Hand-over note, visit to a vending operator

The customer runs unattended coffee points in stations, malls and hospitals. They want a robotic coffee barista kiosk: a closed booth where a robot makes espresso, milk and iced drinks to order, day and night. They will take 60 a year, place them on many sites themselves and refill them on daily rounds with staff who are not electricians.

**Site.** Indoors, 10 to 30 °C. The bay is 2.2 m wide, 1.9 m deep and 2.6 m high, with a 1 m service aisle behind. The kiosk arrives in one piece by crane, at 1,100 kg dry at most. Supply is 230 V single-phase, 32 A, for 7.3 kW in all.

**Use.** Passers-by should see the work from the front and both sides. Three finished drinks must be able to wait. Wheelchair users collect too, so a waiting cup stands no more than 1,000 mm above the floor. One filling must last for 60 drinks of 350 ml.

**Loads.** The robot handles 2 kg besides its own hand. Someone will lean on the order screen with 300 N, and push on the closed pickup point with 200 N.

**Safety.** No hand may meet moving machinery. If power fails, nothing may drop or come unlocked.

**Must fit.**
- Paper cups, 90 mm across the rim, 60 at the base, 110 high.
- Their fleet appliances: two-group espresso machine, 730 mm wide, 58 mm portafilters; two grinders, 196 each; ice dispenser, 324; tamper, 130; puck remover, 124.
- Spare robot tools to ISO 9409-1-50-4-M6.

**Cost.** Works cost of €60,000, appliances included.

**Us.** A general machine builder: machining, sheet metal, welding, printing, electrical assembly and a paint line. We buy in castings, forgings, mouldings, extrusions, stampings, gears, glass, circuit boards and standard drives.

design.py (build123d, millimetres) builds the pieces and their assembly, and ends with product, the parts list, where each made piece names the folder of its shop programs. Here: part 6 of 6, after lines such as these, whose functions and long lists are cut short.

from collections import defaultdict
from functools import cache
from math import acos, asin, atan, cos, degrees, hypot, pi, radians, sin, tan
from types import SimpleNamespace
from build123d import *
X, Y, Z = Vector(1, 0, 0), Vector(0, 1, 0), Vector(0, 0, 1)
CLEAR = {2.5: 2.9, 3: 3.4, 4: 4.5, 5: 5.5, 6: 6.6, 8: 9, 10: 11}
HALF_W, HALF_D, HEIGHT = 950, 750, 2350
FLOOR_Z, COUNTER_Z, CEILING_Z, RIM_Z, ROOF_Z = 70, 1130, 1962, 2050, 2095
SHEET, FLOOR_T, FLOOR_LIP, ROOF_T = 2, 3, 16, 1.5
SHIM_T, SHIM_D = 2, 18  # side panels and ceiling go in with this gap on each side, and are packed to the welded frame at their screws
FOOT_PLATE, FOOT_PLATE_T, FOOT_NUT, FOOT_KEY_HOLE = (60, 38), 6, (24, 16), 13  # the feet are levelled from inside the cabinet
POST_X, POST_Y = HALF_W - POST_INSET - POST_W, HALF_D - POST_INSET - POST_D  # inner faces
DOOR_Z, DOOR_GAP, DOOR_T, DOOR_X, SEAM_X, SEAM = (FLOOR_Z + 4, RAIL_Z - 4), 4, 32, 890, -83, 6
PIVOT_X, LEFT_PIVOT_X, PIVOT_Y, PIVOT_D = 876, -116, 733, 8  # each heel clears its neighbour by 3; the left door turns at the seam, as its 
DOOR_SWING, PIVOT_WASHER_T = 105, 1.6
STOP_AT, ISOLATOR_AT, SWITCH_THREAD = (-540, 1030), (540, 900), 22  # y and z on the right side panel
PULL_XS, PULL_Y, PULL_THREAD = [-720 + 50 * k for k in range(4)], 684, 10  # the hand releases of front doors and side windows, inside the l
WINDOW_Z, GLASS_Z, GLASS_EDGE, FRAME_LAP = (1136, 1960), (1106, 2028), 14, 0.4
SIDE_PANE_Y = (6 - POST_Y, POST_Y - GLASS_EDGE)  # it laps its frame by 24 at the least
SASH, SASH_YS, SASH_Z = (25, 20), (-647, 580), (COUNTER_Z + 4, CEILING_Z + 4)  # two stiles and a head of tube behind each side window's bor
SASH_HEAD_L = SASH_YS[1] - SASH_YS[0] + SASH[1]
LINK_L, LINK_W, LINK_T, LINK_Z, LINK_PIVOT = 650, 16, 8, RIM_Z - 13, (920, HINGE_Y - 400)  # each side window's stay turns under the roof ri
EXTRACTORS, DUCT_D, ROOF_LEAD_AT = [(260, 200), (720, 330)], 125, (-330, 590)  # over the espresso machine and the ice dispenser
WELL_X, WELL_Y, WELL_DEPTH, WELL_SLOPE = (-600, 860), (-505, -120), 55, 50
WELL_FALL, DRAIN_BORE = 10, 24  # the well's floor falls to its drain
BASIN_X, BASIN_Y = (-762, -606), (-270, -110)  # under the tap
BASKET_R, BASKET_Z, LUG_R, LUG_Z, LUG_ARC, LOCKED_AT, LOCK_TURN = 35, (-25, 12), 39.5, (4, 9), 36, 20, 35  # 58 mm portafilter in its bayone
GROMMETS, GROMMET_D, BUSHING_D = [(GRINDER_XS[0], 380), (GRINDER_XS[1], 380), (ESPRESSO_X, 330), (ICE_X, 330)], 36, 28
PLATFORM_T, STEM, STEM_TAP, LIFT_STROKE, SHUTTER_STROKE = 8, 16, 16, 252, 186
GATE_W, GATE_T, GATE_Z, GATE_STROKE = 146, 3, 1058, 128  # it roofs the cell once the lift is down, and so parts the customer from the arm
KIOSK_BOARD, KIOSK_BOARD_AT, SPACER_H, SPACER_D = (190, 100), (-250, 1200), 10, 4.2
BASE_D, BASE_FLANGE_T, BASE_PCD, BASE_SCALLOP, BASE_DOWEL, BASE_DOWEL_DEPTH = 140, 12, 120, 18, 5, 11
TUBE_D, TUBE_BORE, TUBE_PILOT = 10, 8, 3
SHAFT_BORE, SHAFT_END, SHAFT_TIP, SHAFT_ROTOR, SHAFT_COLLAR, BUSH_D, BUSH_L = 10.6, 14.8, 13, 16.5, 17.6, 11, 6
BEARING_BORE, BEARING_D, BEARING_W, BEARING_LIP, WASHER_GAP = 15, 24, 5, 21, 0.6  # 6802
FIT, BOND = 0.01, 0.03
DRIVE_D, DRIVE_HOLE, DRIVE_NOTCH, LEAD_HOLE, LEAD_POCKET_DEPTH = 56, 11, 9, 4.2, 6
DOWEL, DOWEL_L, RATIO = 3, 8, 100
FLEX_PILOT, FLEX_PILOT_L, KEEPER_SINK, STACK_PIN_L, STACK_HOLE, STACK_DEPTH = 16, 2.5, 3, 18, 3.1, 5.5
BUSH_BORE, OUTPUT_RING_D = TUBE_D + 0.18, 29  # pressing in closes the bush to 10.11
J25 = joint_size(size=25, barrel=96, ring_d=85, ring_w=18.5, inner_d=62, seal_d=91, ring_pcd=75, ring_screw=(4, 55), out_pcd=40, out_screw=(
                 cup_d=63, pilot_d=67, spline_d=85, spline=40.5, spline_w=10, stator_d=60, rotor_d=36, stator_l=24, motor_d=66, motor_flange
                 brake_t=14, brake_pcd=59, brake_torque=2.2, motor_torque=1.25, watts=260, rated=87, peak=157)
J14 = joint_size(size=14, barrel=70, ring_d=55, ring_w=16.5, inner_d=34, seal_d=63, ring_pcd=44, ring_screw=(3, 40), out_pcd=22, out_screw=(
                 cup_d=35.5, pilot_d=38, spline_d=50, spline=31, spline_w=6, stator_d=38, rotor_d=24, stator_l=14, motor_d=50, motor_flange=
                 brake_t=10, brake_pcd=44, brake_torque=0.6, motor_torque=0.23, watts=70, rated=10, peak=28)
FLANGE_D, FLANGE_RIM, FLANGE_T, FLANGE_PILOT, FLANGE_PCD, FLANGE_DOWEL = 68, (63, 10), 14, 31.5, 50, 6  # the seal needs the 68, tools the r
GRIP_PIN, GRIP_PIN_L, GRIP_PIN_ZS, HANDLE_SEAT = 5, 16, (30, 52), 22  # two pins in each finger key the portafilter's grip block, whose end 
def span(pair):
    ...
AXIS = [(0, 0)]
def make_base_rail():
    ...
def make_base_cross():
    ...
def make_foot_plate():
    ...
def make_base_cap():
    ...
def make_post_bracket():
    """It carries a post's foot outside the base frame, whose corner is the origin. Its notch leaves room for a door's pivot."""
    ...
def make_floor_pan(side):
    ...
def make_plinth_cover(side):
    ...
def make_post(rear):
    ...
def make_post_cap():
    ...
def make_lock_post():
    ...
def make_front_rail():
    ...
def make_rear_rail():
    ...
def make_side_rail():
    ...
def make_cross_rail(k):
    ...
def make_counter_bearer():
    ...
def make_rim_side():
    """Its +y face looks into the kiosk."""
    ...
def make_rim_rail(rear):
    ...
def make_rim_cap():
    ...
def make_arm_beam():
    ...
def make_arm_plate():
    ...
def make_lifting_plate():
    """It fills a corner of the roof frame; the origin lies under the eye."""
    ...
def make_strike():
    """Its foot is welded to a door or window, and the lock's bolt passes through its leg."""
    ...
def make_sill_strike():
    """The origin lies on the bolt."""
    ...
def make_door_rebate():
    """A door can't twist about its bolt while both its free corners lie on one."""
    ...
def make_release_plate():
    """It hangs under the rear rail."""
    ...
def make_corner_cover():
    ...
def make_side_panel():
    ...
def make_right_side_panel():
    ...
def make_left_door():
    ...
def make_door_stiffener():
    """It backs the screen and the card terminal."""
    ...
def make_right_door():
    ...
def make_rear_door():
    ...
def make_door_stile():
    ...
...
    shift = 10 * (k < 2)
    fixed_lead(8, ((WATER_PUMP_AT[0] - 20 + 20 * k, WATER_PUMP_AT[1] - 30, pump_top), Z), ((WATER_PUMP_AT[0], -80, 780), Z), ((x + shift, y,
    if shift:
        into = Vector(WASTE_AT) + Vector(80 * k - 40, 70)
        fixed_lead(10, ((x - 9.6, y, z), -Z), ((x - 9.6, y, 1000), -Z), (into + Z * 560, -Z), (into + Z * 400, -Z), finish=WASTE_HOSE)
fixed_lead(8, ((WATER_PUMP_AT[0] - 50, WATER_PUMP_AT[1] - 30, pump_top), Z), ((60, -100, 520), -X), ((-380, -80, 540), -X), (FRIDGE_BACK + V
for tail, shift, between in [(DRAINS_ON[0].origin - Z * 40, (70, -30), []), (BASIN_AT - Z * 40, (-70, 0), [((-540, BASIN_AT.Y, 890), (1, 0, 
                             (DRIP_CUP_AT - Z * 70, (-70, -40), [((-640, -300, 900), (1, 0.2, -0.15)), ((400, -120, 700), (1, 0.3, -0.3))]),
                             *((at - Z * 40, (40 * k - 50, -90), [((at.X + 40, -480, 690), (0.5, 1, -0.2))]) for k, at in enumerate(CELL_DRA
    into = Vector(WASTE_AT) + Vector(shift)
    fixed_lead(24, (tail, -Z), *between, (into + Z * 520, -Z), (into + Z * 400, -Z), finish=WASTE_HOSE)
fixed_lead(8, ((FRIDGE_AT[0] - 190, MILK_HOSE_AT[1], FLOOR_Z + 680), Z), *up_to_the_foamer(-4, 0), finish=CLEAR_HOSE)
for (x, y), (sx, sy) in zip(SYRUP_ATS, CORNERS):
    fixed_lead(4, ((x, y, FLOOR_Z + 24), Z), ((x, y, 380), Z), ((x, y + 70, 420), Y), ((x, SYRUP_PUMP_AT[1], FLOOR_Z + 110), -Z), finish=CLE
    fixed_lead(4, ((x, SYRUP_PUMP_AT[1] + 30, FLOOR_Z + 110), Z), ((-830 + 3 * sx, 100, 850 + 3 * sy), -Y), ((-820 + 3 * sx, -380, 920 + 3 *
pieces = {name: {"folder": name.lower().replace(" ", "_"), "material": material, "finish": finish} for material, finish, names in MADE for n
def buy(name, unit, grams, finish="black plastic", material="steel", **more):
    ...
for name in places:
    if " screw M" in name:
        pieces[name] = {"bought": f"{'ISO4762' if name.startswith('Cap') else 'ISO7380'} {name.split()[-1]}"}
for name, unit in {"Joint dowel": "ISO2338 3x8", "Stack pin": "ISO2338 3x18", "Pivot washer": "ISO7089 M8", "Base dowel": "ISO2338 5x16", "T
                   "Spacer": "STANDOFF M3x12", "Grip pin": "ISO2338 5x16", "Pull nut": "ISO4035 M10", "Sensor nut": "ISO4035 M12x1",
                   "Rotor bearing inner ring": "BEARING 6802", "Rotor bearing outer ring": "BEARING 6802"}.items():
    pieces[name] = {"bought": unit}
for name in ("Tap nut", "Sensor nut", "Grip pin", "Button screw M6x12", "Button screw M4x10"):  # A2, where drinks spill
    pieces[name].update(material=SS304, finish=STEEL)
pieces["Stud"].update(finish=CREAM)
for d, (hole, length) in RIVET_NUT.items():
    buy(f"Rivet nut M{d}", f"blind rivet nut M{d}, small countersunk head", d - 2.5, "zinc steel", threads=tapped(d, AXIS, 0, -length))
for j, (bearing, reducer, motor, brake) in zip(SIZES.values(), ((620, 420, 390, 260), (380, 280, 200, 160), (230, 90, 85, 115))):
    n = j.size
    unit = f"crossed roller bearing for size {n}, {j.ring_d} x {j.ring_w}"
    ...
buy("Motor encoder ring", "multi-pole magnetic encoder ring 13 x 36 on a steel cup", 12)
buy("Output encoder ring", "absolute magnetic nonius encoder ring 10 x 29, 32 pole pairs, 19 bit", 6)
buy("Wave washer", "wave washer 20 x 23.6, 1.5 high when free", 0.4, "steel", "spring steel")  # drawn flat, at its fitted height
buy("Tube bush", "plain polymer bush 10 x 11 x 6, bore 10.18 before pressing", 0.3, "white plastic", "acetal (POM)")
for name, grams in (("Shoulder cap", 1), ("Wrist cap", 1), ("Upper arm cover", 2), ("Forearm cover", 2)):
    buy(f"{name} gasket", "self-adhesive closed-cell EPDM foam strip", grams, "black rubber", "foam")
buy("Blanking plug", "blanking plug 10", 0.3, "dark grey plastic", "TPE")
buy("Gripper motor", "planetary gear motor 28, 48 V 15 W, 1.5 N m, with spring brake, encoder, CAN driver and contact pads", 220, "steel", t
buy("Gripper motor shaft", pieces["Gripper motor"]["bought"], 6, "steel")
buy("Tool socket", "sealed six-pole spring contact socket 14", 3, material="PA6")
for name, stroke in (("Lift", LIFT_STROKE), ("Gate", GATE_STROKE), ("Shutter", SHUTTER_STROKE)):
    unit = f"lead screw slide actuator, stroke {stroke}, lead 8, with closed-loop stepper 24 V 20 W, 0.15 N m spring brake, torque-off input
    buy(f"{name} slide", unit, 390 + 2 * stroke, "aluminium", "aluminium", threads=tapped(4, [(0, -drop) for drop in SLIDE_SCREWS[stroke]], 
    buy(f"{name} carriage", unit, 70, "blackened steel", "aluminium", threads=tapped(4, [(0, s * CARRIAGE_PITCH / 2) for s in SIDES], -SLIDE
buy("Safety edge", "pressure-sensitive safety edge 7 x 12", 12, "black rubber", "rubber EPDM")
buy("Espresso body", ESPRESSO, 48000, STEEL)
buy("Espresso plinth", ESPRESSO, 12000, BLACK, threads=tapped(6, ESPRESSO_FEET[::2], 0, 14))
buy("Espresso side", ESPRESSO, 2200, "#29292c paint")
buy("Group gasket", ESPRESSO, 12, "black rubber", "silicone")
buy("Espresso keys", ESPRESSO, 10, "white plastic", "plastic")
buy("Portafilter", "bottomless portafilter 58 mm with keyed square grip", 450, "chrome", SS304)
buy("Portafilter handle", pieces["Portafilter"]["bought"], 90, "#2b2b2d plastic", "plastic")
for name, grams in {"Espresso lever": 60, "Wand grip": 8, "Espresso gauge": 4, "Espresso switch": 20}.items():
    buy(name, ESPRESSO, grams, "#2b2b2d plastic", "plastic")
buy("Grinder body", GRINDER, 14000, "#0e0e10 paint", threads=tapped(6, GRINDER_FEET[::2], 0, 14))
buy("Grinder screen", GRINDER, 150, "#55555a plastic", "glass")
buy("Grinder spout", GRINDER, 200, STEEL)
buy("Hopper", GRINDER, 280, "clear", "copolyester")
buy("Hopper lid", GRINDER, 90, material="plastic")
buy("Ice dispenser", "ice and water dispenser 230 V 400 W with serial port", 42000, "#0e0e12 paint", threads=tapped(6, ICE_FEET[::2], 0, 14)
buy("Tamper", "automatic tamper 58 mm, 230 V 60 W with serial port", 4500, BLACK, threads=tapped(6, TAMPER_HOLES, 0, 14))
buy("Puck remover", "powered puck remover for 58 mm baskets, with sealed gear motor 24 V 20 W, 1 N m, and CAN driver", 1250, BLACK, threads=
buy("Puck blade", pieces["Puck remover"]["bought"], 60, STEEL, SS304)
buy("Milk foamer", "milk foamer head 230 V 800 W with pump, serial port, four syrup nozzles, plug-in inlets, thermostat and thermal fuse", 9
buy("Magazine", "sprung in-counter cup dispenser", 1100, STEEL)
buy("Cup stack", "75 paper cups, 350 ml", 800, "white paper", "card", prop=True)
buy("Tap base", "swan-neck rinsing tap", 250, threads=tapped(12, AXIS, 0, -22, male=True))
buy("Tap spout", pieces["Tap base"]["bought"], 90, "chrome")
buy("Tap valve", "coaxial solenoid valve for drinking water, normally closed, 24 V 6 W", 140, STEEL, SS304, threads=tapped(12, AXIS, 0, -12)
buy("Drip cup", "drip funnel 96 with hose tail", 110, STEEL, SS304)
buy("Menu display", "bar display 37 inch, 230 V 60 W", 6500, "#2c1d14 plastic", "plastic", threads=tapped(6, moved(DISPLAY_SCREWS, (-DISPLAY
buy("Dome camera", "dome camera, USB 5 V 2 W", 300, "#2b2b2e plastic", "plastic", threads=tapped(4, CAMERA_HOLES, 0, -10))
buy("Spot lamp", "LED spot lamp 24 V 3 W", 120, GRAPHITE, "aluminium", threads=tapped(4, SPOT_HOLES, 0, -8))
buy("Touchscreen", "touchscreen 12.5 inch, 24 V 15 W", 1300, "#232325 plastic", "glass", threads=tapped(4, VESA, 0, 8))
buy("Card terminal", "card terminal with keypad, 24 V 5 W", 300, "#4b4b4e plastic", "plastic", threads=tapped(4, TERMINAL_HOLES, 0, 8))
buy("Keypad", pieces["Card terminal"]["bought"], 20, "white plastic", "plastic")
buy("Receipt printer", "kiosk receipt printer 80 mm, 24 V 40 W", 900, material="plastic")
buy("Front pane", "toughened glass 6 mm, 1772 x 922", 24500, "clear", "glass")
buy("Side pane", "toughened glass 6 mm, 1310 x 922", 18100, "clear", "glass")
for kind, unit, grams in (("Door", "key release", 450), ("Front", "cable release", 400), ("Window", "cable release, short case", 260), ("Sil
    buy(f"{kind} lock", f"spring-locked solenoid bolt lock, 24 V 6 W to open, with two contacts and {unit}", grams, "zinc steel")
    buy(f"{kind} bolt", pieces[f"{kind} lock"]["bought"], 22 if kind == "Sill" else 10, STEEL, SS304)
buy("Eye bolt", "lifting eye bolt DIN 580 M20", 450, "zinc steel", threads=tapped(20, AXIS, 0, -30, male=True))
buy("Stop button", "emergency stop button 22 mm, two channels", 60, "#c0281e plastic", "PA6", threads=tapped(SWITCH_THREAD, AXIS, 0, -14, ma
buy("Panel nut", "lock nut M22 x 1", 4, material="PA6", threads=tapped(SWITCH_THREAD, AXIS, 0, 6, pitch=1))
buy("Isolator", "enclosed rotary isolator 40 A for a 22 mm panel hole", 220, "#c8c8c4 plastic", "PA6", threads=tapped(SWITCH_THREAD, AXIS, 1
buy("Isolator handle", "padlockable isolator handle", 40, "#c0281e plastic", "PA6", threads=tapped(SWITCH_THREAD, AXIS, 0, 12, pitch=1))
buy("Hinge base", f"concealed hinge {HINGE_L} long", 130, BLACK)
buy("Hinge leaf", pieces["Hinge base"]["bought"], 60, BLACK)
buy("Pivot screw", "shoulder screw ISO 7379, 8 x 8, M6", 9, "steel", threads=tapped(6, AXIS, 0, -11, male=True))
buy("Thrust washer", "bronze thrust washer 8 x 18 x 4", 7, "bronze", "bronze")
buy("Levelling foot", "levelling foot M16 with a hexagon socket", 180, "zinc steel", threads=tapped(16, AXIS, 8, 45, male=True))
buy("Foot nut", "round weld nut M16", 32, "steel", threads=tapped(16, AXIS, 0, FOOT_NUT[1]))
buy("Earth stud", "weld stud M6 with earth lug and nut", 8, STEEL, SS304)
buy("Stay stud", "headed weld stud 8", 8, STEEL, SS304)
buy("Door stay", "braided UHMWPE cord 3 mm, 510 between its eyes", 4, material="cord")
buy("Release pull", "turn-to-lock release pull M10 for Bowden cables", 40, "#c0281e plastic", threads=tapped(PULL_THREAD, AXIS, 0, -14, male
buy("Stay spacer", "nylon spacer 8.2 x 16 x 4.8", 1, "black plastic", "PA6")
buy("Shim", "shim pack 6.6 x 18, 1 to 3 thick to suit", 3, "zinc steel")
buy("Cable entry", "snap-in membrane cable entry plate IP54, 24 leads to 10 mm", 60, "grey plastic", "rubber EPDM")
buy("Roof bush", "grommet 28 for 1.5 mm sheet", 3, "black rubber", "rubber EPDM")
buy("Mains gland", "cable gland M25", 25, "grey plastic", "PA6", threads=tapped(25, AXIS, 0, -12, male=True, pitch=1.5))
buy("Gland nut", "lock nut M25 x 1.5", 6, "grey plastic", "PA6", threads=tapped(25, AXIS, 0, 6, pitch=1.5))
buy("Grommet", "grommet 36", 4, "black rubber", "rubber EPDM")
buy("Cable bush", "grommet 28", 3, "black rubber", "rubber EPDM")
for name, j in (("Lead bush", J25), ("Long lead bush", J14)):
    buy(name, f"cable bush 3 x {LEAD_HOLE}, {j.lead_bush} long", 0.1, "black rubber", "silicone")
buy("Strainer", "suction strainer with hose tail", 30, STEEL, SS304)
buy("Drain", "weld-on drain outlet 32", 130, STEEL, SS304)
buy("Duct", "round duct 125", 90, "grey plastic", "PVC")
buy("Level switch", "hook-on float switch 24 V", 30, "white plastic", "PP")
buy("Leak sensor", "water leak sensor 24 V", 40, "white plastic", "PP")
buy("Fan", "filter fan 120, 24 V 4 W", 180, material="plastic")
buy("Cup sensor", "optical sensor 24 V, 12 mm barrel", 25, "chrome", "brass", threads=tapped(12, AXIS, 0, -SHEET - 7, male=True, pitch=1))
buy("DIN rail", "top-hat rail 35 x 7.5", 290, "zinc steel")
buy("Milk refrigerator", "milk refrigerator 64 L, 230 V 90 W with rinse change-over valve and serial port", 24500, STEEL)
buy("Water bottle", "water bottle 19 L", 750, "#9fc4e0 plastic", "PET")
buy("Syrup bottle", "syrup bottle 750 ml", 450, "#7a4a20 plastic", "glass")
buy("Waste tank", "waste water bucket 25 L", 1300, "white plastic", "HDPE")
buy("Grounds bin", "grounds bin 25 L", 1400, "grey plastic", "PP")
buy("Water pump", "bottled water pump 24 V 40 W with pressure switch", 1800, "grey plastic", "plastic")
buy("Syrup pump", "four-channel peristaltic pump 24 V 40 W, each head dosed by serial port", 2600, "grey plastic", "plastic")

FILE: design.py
for name, (unit, grams) in {
        "Serial server": ("eight-port serial device server 24 V 6 W", 520), "Residual current device": ("residual current device 40 A 30 mA", 200), "Breaker": ("miniature circuit breaker, 6 to 20 A", 110),
        "Terminal block": ("terminal block with earth terminals, 6 mm2", 180), "Supply 48 V": ("power supply 48 V 960 W, 1440 W for 4 s", 1900),
        "Supply 24 V": ("power supply 24 V 480 W", 1500), "Battery unit": ("backup battery unit 24 V 20 A with protection", 1900), "Contactor": ("two-pole DC contactor 48 V 32 A", 480),
        "Safety relay": ("configurable two-channel safety relay 24 V", 560), "Arm controller": ("motion controller 24 V 25 W with CAN and safety-rated zone monitor", 1400), "Computer": ("fanless computer 24 V 30 W", 1300),
        "DC breaker": ("miniature circuit breaker for DC, 6 to 20 A", 110), "Shunt regulator": ("shunt regulator 48 V with resistor, 50 W", 350),
        "Mains contactor": ("two-pole contactor 230 V 40 A with mirror contact, 24 V coil", 400), "Logic protector": ("electronic circuit protector 24 V 1 A", 60),
        "Arm protector": ("two-channel electronic circuit protector 48 V, 12 A and 10 A, current-limiting, with soft start and reverse conduction", 200),
        "Router": ("mobile network router 24 V 5 W", 290)}.items():
    buy(name, unit, grams, "#c8c8c4 plastic", "PA6")


def pose(*angles):
    return {f"J{k}": angle for k, angle in enumerate(angles, 1)}


# In these poses the cup stands upright, and the pads take it 68 above its base, where it is 76 across
BEFORE_GROUP, UNDER_GROUP = pose(64, 131, 3, -117, 39, -65), pose(36, 130, -5, -108, 68, -65)
OVER_LIFT, ON_LIFT, BEHIND_LIFT = pose(102, 103, 4, -90, 132, -65), pose(102, 98, 8, -89, 132, -65), pose(109, 91, -1, -73, 124, -65)
LET_GO = -155

if __name__ == "__main__":
    assembly = Compound(children=[
        *[place * make_base_rail() for place in places["Base rail"]],  # Base rail
        *[place * make_base_cross() for place in places["Base cross"]],  # Base cross
        *[place * make_foot_plate() for place in places["Foot plate"]],  # Foot plate
        *[place * make_ring(16, *FOOT_NUT) for place in places["Foot nut"]],  # Foot nut
        *[place * make_base_cap() for place in places["Base cap"]],  # Base cap
        *[place * make_post_bracket() for place in places["Post bracket"]],  # Post bracket
        *[place * make_plinth_cover(-1) for place in places["Short plinth cover"]],  # Short plinth cover
        *[place * make_plinth_cover(1) for place in places["Long plinth cover"]],  # Long plinth cover
        *[place * make_floor_pan(-1) for place in places["Left floor pan"]],  # Left floor pan
        *[place * make_rivet_nut(6) for place in places["Rivet nut M6"]],  # Rivet nut M6
        *[place * make_weld_stud() for place in places["Earth stud"]],  # Earth stud
        *[place * make_floor_pan(1) for place in places["Right floor pan"]],  # Right floor pan
        *[place * make_rivet_nut(4) for place in places["Rivet nut M4"]],  # Rivet nut M4
        *[place * make_post(False) for place in places["Front post"]],  # Front post
        *[place * make_post(True) for place in places["Rear post"]],  # Rear post
        *[place * make_rivet_nut(5) for place in places["Rivet nut M5"]],  # Rivet nut M5
        *[place * make_post_cap() for place in places["Post cap"]],  # Post cap
        *[place * make_lock_post() for place in places["Lock post"]],  # Lock post
        *[place * make_front_rail() for place in places["Front rail"]],  # Front rail
        *[place * make_stay_stud() for place in places["Stay stud"]],  # Stay stud
        *[place * make_rear_rail() for place in places["Rear rail"]],  # Rear rail
        *[place * make_release_plate() for place in places["Release plate"]],  # Release plate
        *[place * make_release_pull() for place in places["Release pull"]],  # Release pull
        *[place * make_nut(PULL_THREAD, 16, 5) for place in places["Pull nut"]],  # Pull nut
        *[place * make_door_rebate() for place in places["Door rebate"]],  # Door rebate
        *[place * make_side_rail() for place in places["Side rail"]],  # Side rail
        *[place * make_cross_rail(0) for place in places["Cell rail"]],  # Cell rail
        *[place * make_cross_rail(1) for place in places["Cross rail"]],  # Cross rail
        *[place * make_cross_rail(2) for place in places["Lining rail"]],  # Lining rail
        *[place * make_counter_bearer() for place in places["Counter bearer"]],  # Counter bearer
        *[place * make_front_window_frame() for place in places["Front window frame"]],  # Front window frame
        *[place * make_levelling_foot() for place in places["Levelling foot"]],  # Levelling foot
        *[place * make_leak_tray() for place in places["Leak tray"]],  # Leak tray
        *[place * make_fan() for place in places["Fan"]],  # Fan
        *[place * make_gland() for place in places["Mains gland"]],  # Mains gland
        *[place * make_nut(25, 32, 6) for place in places["Gland nut"]],  # Gland nut
        *[place * make_fridge() for place in places["Milk refrigerator"]],  # Milk refrigerator
        *[place * make_bin(240, 280, 440) for place in places["Grounds bin"]],  # Grounds bin
        *[place * make_bottle(76, 300, 28) for place in places["Syrup bottle"]],  # Syrup bottle
        *[place * make_strainer() for place in places["Strainer"]],  # Strainer
        *[place * make_pump(340, 120, 110, 4) for place in places["Syrup pump"]],  # Syrup pump
        *[place * make_pump(200, 120, 130, 1) for place in places["Water pump"]],  # Water pump
        *[place * make_bin(*WASTE_TANK) for place in places["Waste tank"]],  # Waste tank
        *[place * make_level_switch() for place in places["Level switch"]],  # Level switch
        *[place * make_leak_sensor() for place in places["Leak sensor"]],  # Leak sensor
        *[place * make_bottle(270, 490, 55) for place in places["Water bottle"]],  # Water bottle
        *[place * make_counter() for place in places["Counter"]],  # Counter
        *[place * make_well(WELL_X, WELL_Y, WELL_DRAIN, WELL_FALL) for place in places["Drip well"]],  # Drip well
        *[place * make_well(BASIN_X, BASIN_Y, AXIS[0]) for place in places["Rinse basin"]],  # Rinse basin
        *[place * make_cup_pad() for place in places["Cup pad"]],  # Cup pad
        *[place * make_drain() for place in places["Drain"]],  # Drain
        *[place * make_stem_collar() for place in places["Stem collar"]],  # Stem collar
        *[place * make_gate_bracket() for place in places["Gate bracket"]],  # Gate bracket
        *[place * make_slide_bed(GATE_STROKE) for place in places["Gate slide"]],  # Gate slide
        *[place * make_carriage() for place in places["Gate carriage"]],  # Gate carriage
        *[place * make_gate() for place in places["Gate"]],  # Gate
        *[place * make_safety_edge() for place in places["Safety edge"]],  # Safety edge
        *[place * make_grommet(GROMMET_D) for place in places["Grommet"]],  # Grommet
        *[place * make_grommet(BUSHING_D) for place in places["Cable bush"]],  # Cable bush
        *[place * make_lining() for place in places["Lining"]],  # Lining
        *[place * make_display() for place in places["Menu display"]],  # Menu display
        *[place * make_electrical_plate() for place in places["Electrical plate"]],  # Electrical plate
        *[place * make_lid_lug() for place in places["Lid lug"]],  # Lid lug
        *[place * make_box_lid() for place in places["Box lid"]],  # Box lid
        *[place * make_cable_entry() for place in places["Cable entry"]],  # Cable entry
        *[place * make_ring(3, SPACER_D, SHEET + SPACER_H) for place in places["Spacer"]],  # Spacer
        *[place * make_din_rail() for place in places["DIN rail"]],  # DIN rail
        *[place * make_din_unit(*SWITCHGEAR["Terminal block"]) for place in places["Terminal block"]],  # Terminal block
        *[place * make_isolator() for place in places["Isolator"]],  # Isolator
        *[place * make_isolator_handle() for place in places["Isolator handle"]],  # Isolator handle
        *[place * make_din_unit(*SWITCHGEAR["Serial server"]) for place in places["Serial server"]],  # Serial server
        *[place * make_din_unit(*SWITCHGEAR["Residual current device"]) for place in places["Residual current device"]],  # Residual current device
        *[place * make_din_unit(*SWITCHGEAR["Breaker"]) for place in places["Breaker"]],  # Breaker
        *[place * make_din_unit(*SWITCHGEAR["Mains contactor"]) for place in places["Mains contactor"]],  # Mains contactor
        *[place * make_din_unit(*SWITCHGEAR["Arm protector"]) for place in places["Arm protector"]],  # Arm protector
        *[place * make_din_unit(*SWITCHGEAR["Logic protector"]) for place in places["Logic protector"]],  # Logic protector
        *[place * make_stop_button() for place in places["Stop button"]],  # Stop button
        *[place * make_nut(SWITCH_THREAD, 27, 6) for place in places["Panel nut"]],  # Panel nut
        *[place * make_din_unit(*SWITCHGEAR["Supply 48 V"]) for place in places["Supply 48 V"]],  # Supply 48 V
        *[place * make_din_unit(*SWITCHGEAR["DC breaker"]) for place in places["DC breaker"]],  # DC breaker
        *[place * make_din_unit(*SWITCHGEAR["Contactor"]) for place in places["Contactor"]],  # Contactor
        *[place * make_din_unit(*SWITCHGEAR["Shunt regulator"]) for place in places["Shunt regulator"]],  # Shunt regulator
        *[place * make_din_unit(*SWITCHGEAR["Safety relay"]) for place in places["Safety relay"]],  # Safety relay
        *[place * make_din_unit(*SWITCHGEAR["Supply 24 V"]) for place in places["Supply 24 V"]],  # Supply 24 V
        *[place * make_din_unit(*SWITCHGEAR["Battery unit"]) for place in places["Battery unit"]],  # Battery unit
        *[place * make_din_unit(*SWITCHGEAR["Arm controller"]) for place in places["Arm controller"]],  # Arm controller
        *[place * make_din_unit(*SWITCHGEAR["Computer"]) for place in places["Computer"]],  # Computer
        *[place * make_din_unit(*SWITCHGEAR["Router"]) for place in places["Router"]],  # Router
        *[place * make_kiosk_board() for place in places["Kiosk board"]],  # Kiosk board
        *[place * make_cell_tray() for place in places["Cell tray"]],  # Cell tray
        *[place * make_divider() for place in places["Divider"]],  # Divider
        *[place * make_shutter_jamb() for place in places["Shutter jamb"]],  # Shutter jamb
        *[place * make_lift_plate() for place in places["Lift plate"]],  # Lift plate
        *[place * make_cup_sensor() for place in places["Cup sensor"]],  # Cup sensor
        *[place * make_nut(12, 18, 6) for place in places["Sensor nut"]],  # Sensor nut
        *[place * make_slide_bed(LIFT_STROKE) for place in places["Lift slide"]],  # Lift slide
        *[place * make_carriage() for place in places["Lift carriage"]],  # Lift carriage
        *[place * make_slide_bed(SHUTTER_STROKE) for place in places["Shutter slide"]],  # Shutter slide
        *[place * make_carriage() for place in places["Shutter carriage"]],  # Shutter carriage
        *[place * make_stem() for place in places["Stem"]],  # Stem
        *[place * make_shutter() for place in places["Shutter"]],  # Shutter
        *[place * make_platform() for place in places["Platform"]],  # Platform
        *[place * make_espresso_body() for place in places["Espresso body"]],  # Espresso body
        *[place * make_espresso_plinth() for place in places["Espresso plinth"]],  # Espresso plinth
        *[place * make_espresso_side() for place in places["Espresso side"]],  # Espresso side
        *[place * make_espresso_lever() for place in places["Espresso lever"]],  # Espresso lever
        *[place * make_espresso_keys() for place in places["Espresso keys"]],  # Espresso keys
        *[place * make_ring(WAND_D, WAND_D + 6, span(WAND_GRIP_Z)) for place in places["Wand grip"]],  # Wand grip
        *[place * make_espresso_gauge() for place in places["Espresso gauge"]],  # Espresso gauge
        *[place * make_espresso_switch() for place in places["Espresso switch"]],  # Espresso switch

        *[place * make_portafilter() for place in places["Portafilter"]],  # Portafilter
        *[place * make_portafilter_handle() for place in places["Portafilter handle"]],  # Portafilter handle
        *[place * make_ring(57, 2 * BASKET_R + 0.4, span(GASKET_Z)) for place in places["Group gasket"]],  # Group gasket
        *[place * make_grinder_body() for place in places["Grinder body"]],  # Grinder body
        *[place * make_grinder_screen() for place in places["Grinder screen"]],  # Grinder screen
        *[place * make_grinder_spout() for place in places["Grinder spout"]],  # Grinder spout
        *[place * make_hopper() for place in places["Hopper"]],  # Hopper
        *[place * make_hopper_lid() for place in places["Hopper lid"]],  # Hopper lid
        *[place * make_ice_dispenser() for place in places["Ice dispenser"]],  # Ice dispenser
        *[place * make_tamper() for place in places["Tamper"]],  # Tamper
        *[place * make_scraper() for place in places["Puck remover"]],  # Puck remover
        *[place * make_scraper_blade() for place in places["Puck blade"]],  # Puck blade
        *[place * make_magazine() for place in places["Magazine"]],  # Magazine
        *[place * make_cup_stack() for place in places["Cup stack"]],  # Cup stack
        *[place * make_tap_base() for place in places["Tap base"]],  # Tap base
        *[place * make_tap_spout() for place in places["Tap spout"]],  # Tap spout
        *[place * make_tap_valve() for place in places["Tap valve"]],  # Tap valve
        *[place * make_nut(12, 18, 6) for place in places["Tap nut"]],  # Tap nut
        *[place * make_milk_cheek() for place in places["Milk cheek"]],  # Milk cheek
        *[place * make_hatch_cheek() for place in places["Hatch cheek"]],  # Hatch cheek
        *[place * make_milk_hatch() for place in places["Milk hatch"]],  # Milk hatch
        *[place * make_milk_hood() for place in places["Milk hood"]],  # Milk hood
        *[place * make_milk_throat() for place in places["Milk throat"]],  # Milk throat
        *[place * make_foamer() for place in places["Milk foamer"]],  # Milk foamer
        *[place * make_drip_cup() for place in places["Drip cup"]],  # Drip cup
        *[place * make_rim_side() for place in places["Rim side"]],  # Rim side
        *[place * make_rim_rail(False) for place in places["Front rim"]],  # Front rim
        *[place * make_rim_rail(True) for place in places["Rear rim"]],  # Rear rim
        *[place * make_rim_cap() for place in places["Rim cap"]],  # Rim cap
        *[place * make_lifting_plate() for place in places["Lifting plate"]],  # Lifting plate
        *[place * make_eye_bolt() for place in places["Eye bolt"]],  # Eye bolt
        *[place * make_arm_beam() for place in places["Arm beam"]],  # Arm beam
        *[place * make_arm_plate() for place in places["Arm plate"]],  # Arm plate
        *[place * make_pedestal() for place in places["Pedestal"]],  # Pedestal
        *[place * make_pin(BASE_DOWEL, 16) for place in places["Base dowel"]],  # Base dowel
        *[place * make_lock("Window") for place in places["Window lock"]],  # Window lock
        *[place * make_bolt("Window") for place in places["Window bolt"]],  # Window bolt
        *[place * make_lock("Sill") for place in places["Sill lock"]],  # Sill lock
        *[place * make_bolt("Sill") for place in places["Sill bolt"]],  # Sill bolt
        *[place * make_ceiling() for place in places["Ceiling"]],  # Ceiling
        *[place * make_ring(CLEAR[6], SHIM_D, SHIM_T) for place in places["Shim"]],  # Shim
        *[place * make_ceiling_rib() for place in places["Ceiling rib"]],  # Ceiling rib
        *[place * make_ring(DUCT_D - 3, DUCT_D, ROOF_Z - CEILING_Z - SHEET) for place in places["Duct"]],  # Duct
        *[place * make_camera() for place in places["Dome camera"]],  # Dome camera
        *[place * make_spot_lamp() for place in places["Spot lamp"]],  # Spot lamp
        *[place * make_base() for place in places["Base"]],  # Base
        *[place * make_output_outer(25) for place in places["Output bearing 25 outer ring"]],  # Output bearing 25 outer ring
        *[place * make_output_inner(25) for place in places["Output bearing 25 inner ring"]],  # Output bearing 25 inner ring
        *[place * make_circular_spline(25) for place in places["Circular spline 25"]],  # Circular spline 25
        *[place * make_flexspline(25) for place in places["Flexspline 25"]],  # Flexspline 25
        *[place * make_wave_generator(25) for place in places["Wave generator 25"]],  # Wave generator 25
        *[place * make_shield(25) for place in places["Shield 25"]],  # Shield 25
        *[place * make_rotor_shaft(25) for place in places["Rotor shaft 25"]],  # Rotor shaft 25
        *[place * make_rotor(25) for place in places["Rotor 25"]],  # Rotor 25
        *[place * make_rotor_bearing(False) for place in places["Rotor bearing inner ring"]],  # Rotor bearing inner ring
        *[place * make_rotor_bearing(True) for place in places["Rotor bearing outer ring"]],  # Rotor bearing outer ring
        *[place * make_ring(BUSH_BORE, BUSH_D + 6 * FIT, BUSH_L) for place in places["Tube bush"]],  # Tube bush
        *[place * make_motor_housing(25) for place in places["Motor housing 25"]],  # Motor housing 25
        *[place * make_ring(20, 23.6, WASHER_GAP) for place in places["Wave washer"]],  # Wave washer
        *[place * make_stator(25) for place in places["Stator 25"]],  # Stator 25
        *[place * make_ring(3, LEAD_HOLE + 0.2, J25.lead_bush) for place in places["Lead bush"]],  # Lead bush
        *[place * make_ring(3, LEAD_HOLE + 0.2, J14.lead_bush) for place in places["Long lead bush"]],  # Long lead bush
        *[place * make_brake(25) for place in places["Brake 25"]],  # Brake 25
        *[place * make_brake_disc(25) for place in places["Brake disc 25"]],  # Brake disc 25
        *[place * make_motor_ring() for place in places["Motor encoder ring"]],  # Motor encoder ring
        *[place * make_cable_tube(25) for place in places["Cable tube 25"]],  # Cable tube 25
        *[place * make_ring(TUBE_D + BOND, OUTPUT_RING_D, 2) for place in places["Output encoder ring"]],  # Output encoder ring
        *[place * make_pin(DOWEL, DOWEL_L) for place in places["Joint dowel"]],  # Joint dowel
        *[place * make_pin(DOWEL, STACK_PIN_L) for place in places["Stack pin"]],  # Stack pin
        *[place * make_cap_screw(2.5, 20) for place in places["Cap screw M2.5x20"]],  # Cap screw M2.5x20
        *[place * make_board_carrier() for place in places["Board carrier"]],  # Board carrier
        *[place * make_drive_board() for place in places["Drive board"]],  # Drive board
        *[place * make_shoulder() for place in places["Shoulder"]],  # Shoulder
        *[place * make_output_seal(25) for place in places["Output seal 25"]],  # Output seal 25
        *[place * make_plug() for place in places["Blanking plug"]],  # Blanking plug
        *[place * make_shoulder_cap() for place in places["Shoulder cap"]],  # Shoulder cap
        *[place * make_cap_gasket("shoulder") for place in places["Shoulder cap gasket"]],  # Shoulder cap gasket
        *[place * make_upper_arm() for place in places["Upper arm"]],  # Upper arm
        *[place * make_output_seal(20) for place in places["Output seal 20"]],  # Output seal 20
        *[place * make_forearm() for place in places["Forearm"]],  # Forearm
        *[place * make_output_outer(20) for place in places["Output bearing 20 outer ring"]],  # Output bearing 20 outer ring
        *[place * make_output_inner(20) for place in places["Output bearing 20 inner ring"]],  # Output bearing 20 inner ring
        *[place * make_circular_spline(20) for place in places["Circular spline 20"]],  # Circular spline 20
        *[place * make_flexspline(20) for place in places["Flexspline 20"]],  # Flexspline 20
        *[place * make_wave_generator(20) for place in places["Wave generator 20"]],  # Wave generator 20
        *[place * make_shield(20) for place in places["Shield 20"]],  # Shield 20
        *[place * make_rotor_shaft(20) for place in places["Rotor shaft 20"]],  # Rotor shaft 20
        *[place * make_rotor(20) for place in places["Rotor 20"]],  # Rotor 20
        *[place * make_motor_housing(20) for place in places["Motor housing 20"]],  # Motor housing 20
        *[place * make_stator(20) for place in places["Stator 20"]],  # Stator 20
        *[place * make_brake(20) for place in places["Brake 20"]],  # Brake 20
        *[place * make_brake_disc(20) for place in places["Brake disc 20"]],  # Brake disc 20
        *[place * make_cable_tube(20) for place in places["Cable tube 20"]],  # Cable tube 20
        *[place * make_output_outer(14) for place in places["Output bearing 14 outer ring"]],  # Output bearing 14 outer ring
        *[place * make_output_inner(14) for place in places["Output bearing 14 inner ring"]],  # Output bearing 14 inner ring
        *[place * make_circular_spline(14) for place in places["Circular spline 14"]],  # Circular spline 14
        *[place * make_flexspline(14) for place in places["Flexspline 14"]],  # Flexspline 14
        *[place * make_wave_generator(14) for place in places["Wave generator 14"]],  # Wave generator 14
        *[place * make_shield(14) for place in places["Shield 14"]],  # Shield 14
        *[place * make_rotor_shaft(14) for place in places["Rotor shaft 14"]],  # Rotor shaft 14
        *[place * make_rotor(14) for place in places["Rotor 14"]],  # Rotor 14
        *[place * make_motor_housing(14) for place in places["Motor housing 14"]],  # Motor housing 14
        *[place * make_stator(14) for place in places["Stator 14"]],  # Stator 14
        *[place * make_brake(14) for place in places["Brake 14"]],  # Brake 14
        *[place * make_brake_disc(14) for place in places["Brake disc 14"]],  # Brake disc 14
        *[place * make_cable_tube(14) for place in places["Cable tube 14"]],  # Cable tube 14
        *[place * make_link_cover("fore") for place in places["Forearm cover"]],  # Forearm cover
        *[place * make_link_cover("upper") for place in places["Upper arm cover"]],  # Upper arm cover
        *[place * make_cover_gasket("fore") for place in places["Forearm cover gasket"]],  # Forearm cover gasket
        *[place * make_cover_gasket("upper") for place in places["Upper arm cover gasket"]],  # Upper arm cover gasket
        *[place * make_wrist_housing() for place in places["Wrist housing"]],  # Wrist housing
        *[place * make_output_seal(14) for place in places["Output seal 14"]],  # Output seal 14
        *[place * make_wrist_cap() for place in places["Wrist cap"]],  # Wrist cap
        *[place * make_cap_gasket("wrist") for place in places["Wrist cap gasket"]],  # Wrist cap gasket
        *[place * make_tool_flange() for place in places["Tool flange"]],  # Tool flange
        *[place * make_pin(FLANGE_DOWEL, 12) for place in places["Tool dowel"]],  # Tool dowel
        *[place * make_gripper_body() for place in places["Gripper body"]],  # Gripper body
        *[place * make_gripper_coupling() for place in places["Gripper coupling"]],  # Gripper coupling
        *[place * make_tool_socket() for place in places["Tool socket"]],  # Tool socket
        *[place * make_cap_screw(4, 80) for place in places["Cap screw M4x80"]],  # Cap screw M4x80
        *[place * make_grip_motor() for place in places["Gripper motor"]],  # Gripper motor
        *[place * make_grip_shaft() for place in places["Gripper motor shaft"]],  # Gripper motor shaft
        *[place * make_pinion() for place in places["Pinion"]],  # Pinion
        *[place * make_rack() for place in places["Rack"]],  # Rack
        *[place * make_gripper_cover() for place in places["Gripper cover"]],  # Gripper cover
        *[place * make_finger() for place in places["Finger"]],  # Finger

        *[place * make_pin(GRIP_PIN, GRIP_PIN_L) for place in places["Grip pin"]],  # Grip pin
        *[place * make_slot_cover() for place in places["Slot cover"]],  # Slot cover
        *[place * make_finger_pad() for place in places["Finger pad"]],  # Finger pad
        *[place * make_pane(POST_X - GLASS_EDGE) for place in places["Front pane"]],  # Front pane
        *[place * make_side_window_frame(-1) for place in places["Left window frame"]],  # Left window frame
        *[place * make_sash_tube(span(SASH_Z)) for place in places["Sash stile"]],  # Sash stile
        *[place * make_sash_tube(SASH_HEAD_L) for place in places["Sash head"]],  # Sash head
        *[place * make_stay_track() for place in places["Stay track"]],  # Stay track
        *[place * make_hinge_base() for place in places["Hinge base"]],  # Hinge base
        *[place * make_hinge_leaf() for place in places["Hinge leaf"]],  # Hinge leaf
        *[place * make_pane(span(SIDE_PANE_Y) / 2) for place in places["Side pane"]],  # Side pane
        *[place * make_window_stay() for place in places["Window stay"]],  # Window stay
        *[place * make_side_panel() for place in places["Side panel"]],  # Side panel
        *[place * make_right_side_panel() for place in places["Right side panel"]],  # Right side panel
        *[place * make_side_window_frame(1) for place in places["Right window frame"]],  # Right window frame
        *[place * make_lock("Door") for place in places["Door lock"]],  # Door lock
        *[place * make_bolt("Door") for place in places["Door bolt"]],  # Door bolt
        *[place * make_lock("Front") for place in places["Front lock"]],  # Front lock
        *[place * make_bolt("Front") for place in places["Front bolt"]],  # Front bolt
        *[place * make_strike() for place in places["Strike"]],  # Strike
        *[place * make_sill_strike() for place in places["Sill strike"]],  # Sill strike
        *[place * make_left_door() for place in places["Left door"]],  # Left door
        *[place * make_stud() for place in places["Stud"]],  # Stud
        *[place * make_printer() for place in places["Receipt printer"]],  # Receipt printer
        *[place * make_nut(4, 7, 3.2) for place in places["Nut M4"]],  # Nut M4
        *[place * make_mount_plate() for place in places["Mount plate"]],  # Mount plate
        *[place * make_screen_bracket() for place in places["Screen bracket"]],  # Screen bracket
        *[place * make_screen_case() for place in places["Screen case"]],  # Screen case
        *[place * make_touchscreen() for place in places["Touchscreen"]],  # Touchscreen
        *[place * make_screen_bezel() for place in places["Screen bezel"]],  # Screen bezel
        *[place * make_terminal_cradle() for place in places["Terminal cradle"]],  # Terminal cradle
        *[place * make_terminal() for place in places["Card terminal"]],  # Card terminal
        *[place * make_keypad() for place in places["Keypad"]],  # Keypad
        *[place * make_door_stiffener() for place in places["Door stiffener"]],  # Door stiffener
        *[place * make_right_door() for place in places["Right door"]],  # Right door
        *[place * make_pickup_bezel() for place in places["Pickup bezel"]],  # Pickup bezel
        *[place * make_pickup_reveal() for place in places["Pickup reveal"]],  # Pickup reveal
        *[place * make_ring(PIVOT_D + 0.2, 18, DOOR_GAP) for place in places["Thrust washer"]],  # Thrust washer
        *[place * make_ring(PIVOT_D + 0.2, LINK_W, RIM_Z - LINK_Z - LINK_T - 0.2) for place in places["Stay spacer"]],  # Stay spacer
        *[place * make_ring(8.4, 16, PIVOT_WASHER_T) for place in places["Pivot washer"]],  # Pivot washer
        *[place * make_pivot_screw() for place in places["Pivot screw"]],  # Pivot screw
        *[place * make_door_stay() for place in places["Door stay"]],  # Door stay
        *[place * make_rear_door() for place in places["Rear door"]],  # Rear door
        *[place * make_door_stile() for place in places["Door stile"]],  # Door stile
        *[place * make_corner_cover() for place in places["Corner cover"]],  # Corner cover
        *[place * make_roof_sheet() for place in places["Roof sheet"]],  # Roof sheet
        *[place * make_grommet(BUSHING_D, ROOF_T) for place in places["Roof bush"]],  # Roof bush
        *[place * make_sign_side() for place in places["Sign side"]],  # Sign side
        *[place * make_sign_front() for place in places["Sign front"]],  # Sign front
        *[place * make_cap_screw(4, 35) for place in places["Cap screw M4x35"]],  # Cap screw M4x35
        *[place * make_button_screw(6, 10) for place in places["Button screw M6x10"]],  # Button screw M6x10
        *[place * make_button_screw(4, 12) for place in places["Button screw M4x12"]],  # Button screw M4x12
        *[place * make_cap_screw(3, 6) for place in places["Cap screw M3x6"]],  # Cap screw M3x6
        *[place * make_button_screw(5, 16) for place in places["Button screw M5x16"]],  # Button screw M5x16
        *[place * make_button_screw(4, 10) for place in places["Button screw M4x10"]],  # Button screw M4x10
        *[place * make_cap_screw(4, 25) for place in places["Cap screw M4x25"]],  # Cap screw M4x25
        *[place * make_button_screw(6, 12) for place in places["Button screw M6x12"]],  # Button screw M6x12
        *[place * make_cap_screw(6, 12) for place in places["Cap screw M6x12"]],  # Cap screw M6x12
        *[place * make_cap_screw(10, 25) for place in places["Cap screw M10x25"]],  # Cap screw M10x25
        *[place * make_button_screw(4, 8) for place in places["Button screw M4x8"]],  # Button screw M4x8
        *[place * make_cap_screw(10, 16) for place in places["Cap screw M10x16"]],  # Cap screw M10x16
        *[place * make_button_screw(4, 16) for place in places["Button screw M4x16"]],  # Button screw M4x16
        *[place * make_cap_screw(4, 55) for place in places["Cap screw M4x55"]],  # Cap screw M4x55
        *[place * make_cap_screw(2.5, 12) for place in places["Cap screw M2.5x12"]],  # Cap screw M2.5x12
        *[place * make_cap_screw(5, 35) for place in places["Cap screw M5x35"]],  # Cap screw M5x35
        *[place * make_cap_screw(3, 10) for place in places["Cap screw M3x10"]],  # Cap screw M3x10
        *[place * make_cap_screw(3, 50) for place in places["Cap screw M3x50"]],  # Cap screw M3x50
        *[place * make_cap_screw(3, 40) for place in places["Cap screw M3x40"]],  # Cap screw M3x40
        *[place * make_cap_screw(4, 12) for place in places["Cap screw M4x12"]],  # Cap screw M4x12
        *[place * make_cap_screw(4, 30) for place in places["Cap screw M4x30"]],  # Cap screw M4x30
        *[place * make_cap_screw(3, 30) for place in places["Cap screw M3x30"]],  # Cap screw M3x30
        *[place * make_cap_screw(2.5, 10) for place in places["Cap screw M2.5x10"]],  # Cap screw M2.5x10
        *[place * make_cap_screw(6, 20) for place in places["Cap screw M6x20"]],  # Cap screw M6x20
        *[place * make_button_screw(3, 10) for place in places["Button screw M3x10"]],  # Button screw M3x10
        *[place * make_cap_screw(3, 25) for place in places["Cap screw M3x25"]],  # Cap screw M3x25
        *[place * make_cap_screw(8, 25) for place in places["Cap screw M8x25"]],  # Cap screw M8x25
        *[place * make_button_screw(6, 16) for place in places["Button screw M6x16"]],  # Button screw M6x16
    ])

    product = {
        "name": "24/7 Robo Café coffee kiosk",
        "yearly": 60,
        "pieces": pieces,
        "bodies": bodies,
        "joins": joins,
        "joints": joints,
        "stops": stops,
        "loops": loops,
        "slings": slings,
        "couples": couples,
        "drives": drives,
        "tools": [{"on": "Gripper body-1", "at": TOOL_POINT, "payload_kg": 2}],
        "cables": cables,
        "order": groups + order,
        "show": [
            {"move": {**pose(30, 20, -5, -20, 95, -45), "grip": -60}, "seconds": 0.6},
            {"move": {**BEHIND_LIFT, "grip": LET_GO, "puck blade": 360}, "seconds": 0.7},
            {"move": BEFORE_GROUP, "seconds": 0.5},
            {"move": UNDER_GROUP, "seconds": 0.3},  # round the cup on the drip grid, under the right-hand group
            {"move": {"grip": 0}, "seconds": 0.8},
            {"move": BEFORE_GROUP, "seconds": 0.3},
            {"move": OVER_LIFT, "seconds": 0.6},
            {"move": ON_LIFT, "seconds": 0.2},  # the middle one
            {"move": {"grip": LET_GO}, "seconds": 0.8},
            {"move": BEHIND_LIFT, "seconds": 0.2},
            {"move": {"lift 2": LIFT_STROKE}, "seconds": 1.3, "steady": True},
            {"move": {"gate 2": GATE_STROKE}, "seconds": 0.7, "steady": True},
            {"move": {"shutter 2": SHUTTER_STROKE}, "seconds": 1, "steady": True},  # it opens once the gate has shut the cell off from the arm
        ],
        "spec": {"size": [2 * HALF_W, None, HEIGHT], "grams": 860000,
                 "volts": 230, "watts": 7300,
                 "loads": [{"on": "Screen case-1", "newtons": 300, "way": -Z}, {"on": "Shutter-2", "newtons": 200, "way": Y}],
                 "flows": [{"of": "water", "bar": 0, "in": at + Z, "out": at - Z * 38, "bore": 22} for at in [place.origin for place in DRAINS_ON] + CELL_DRAINS]},
    }
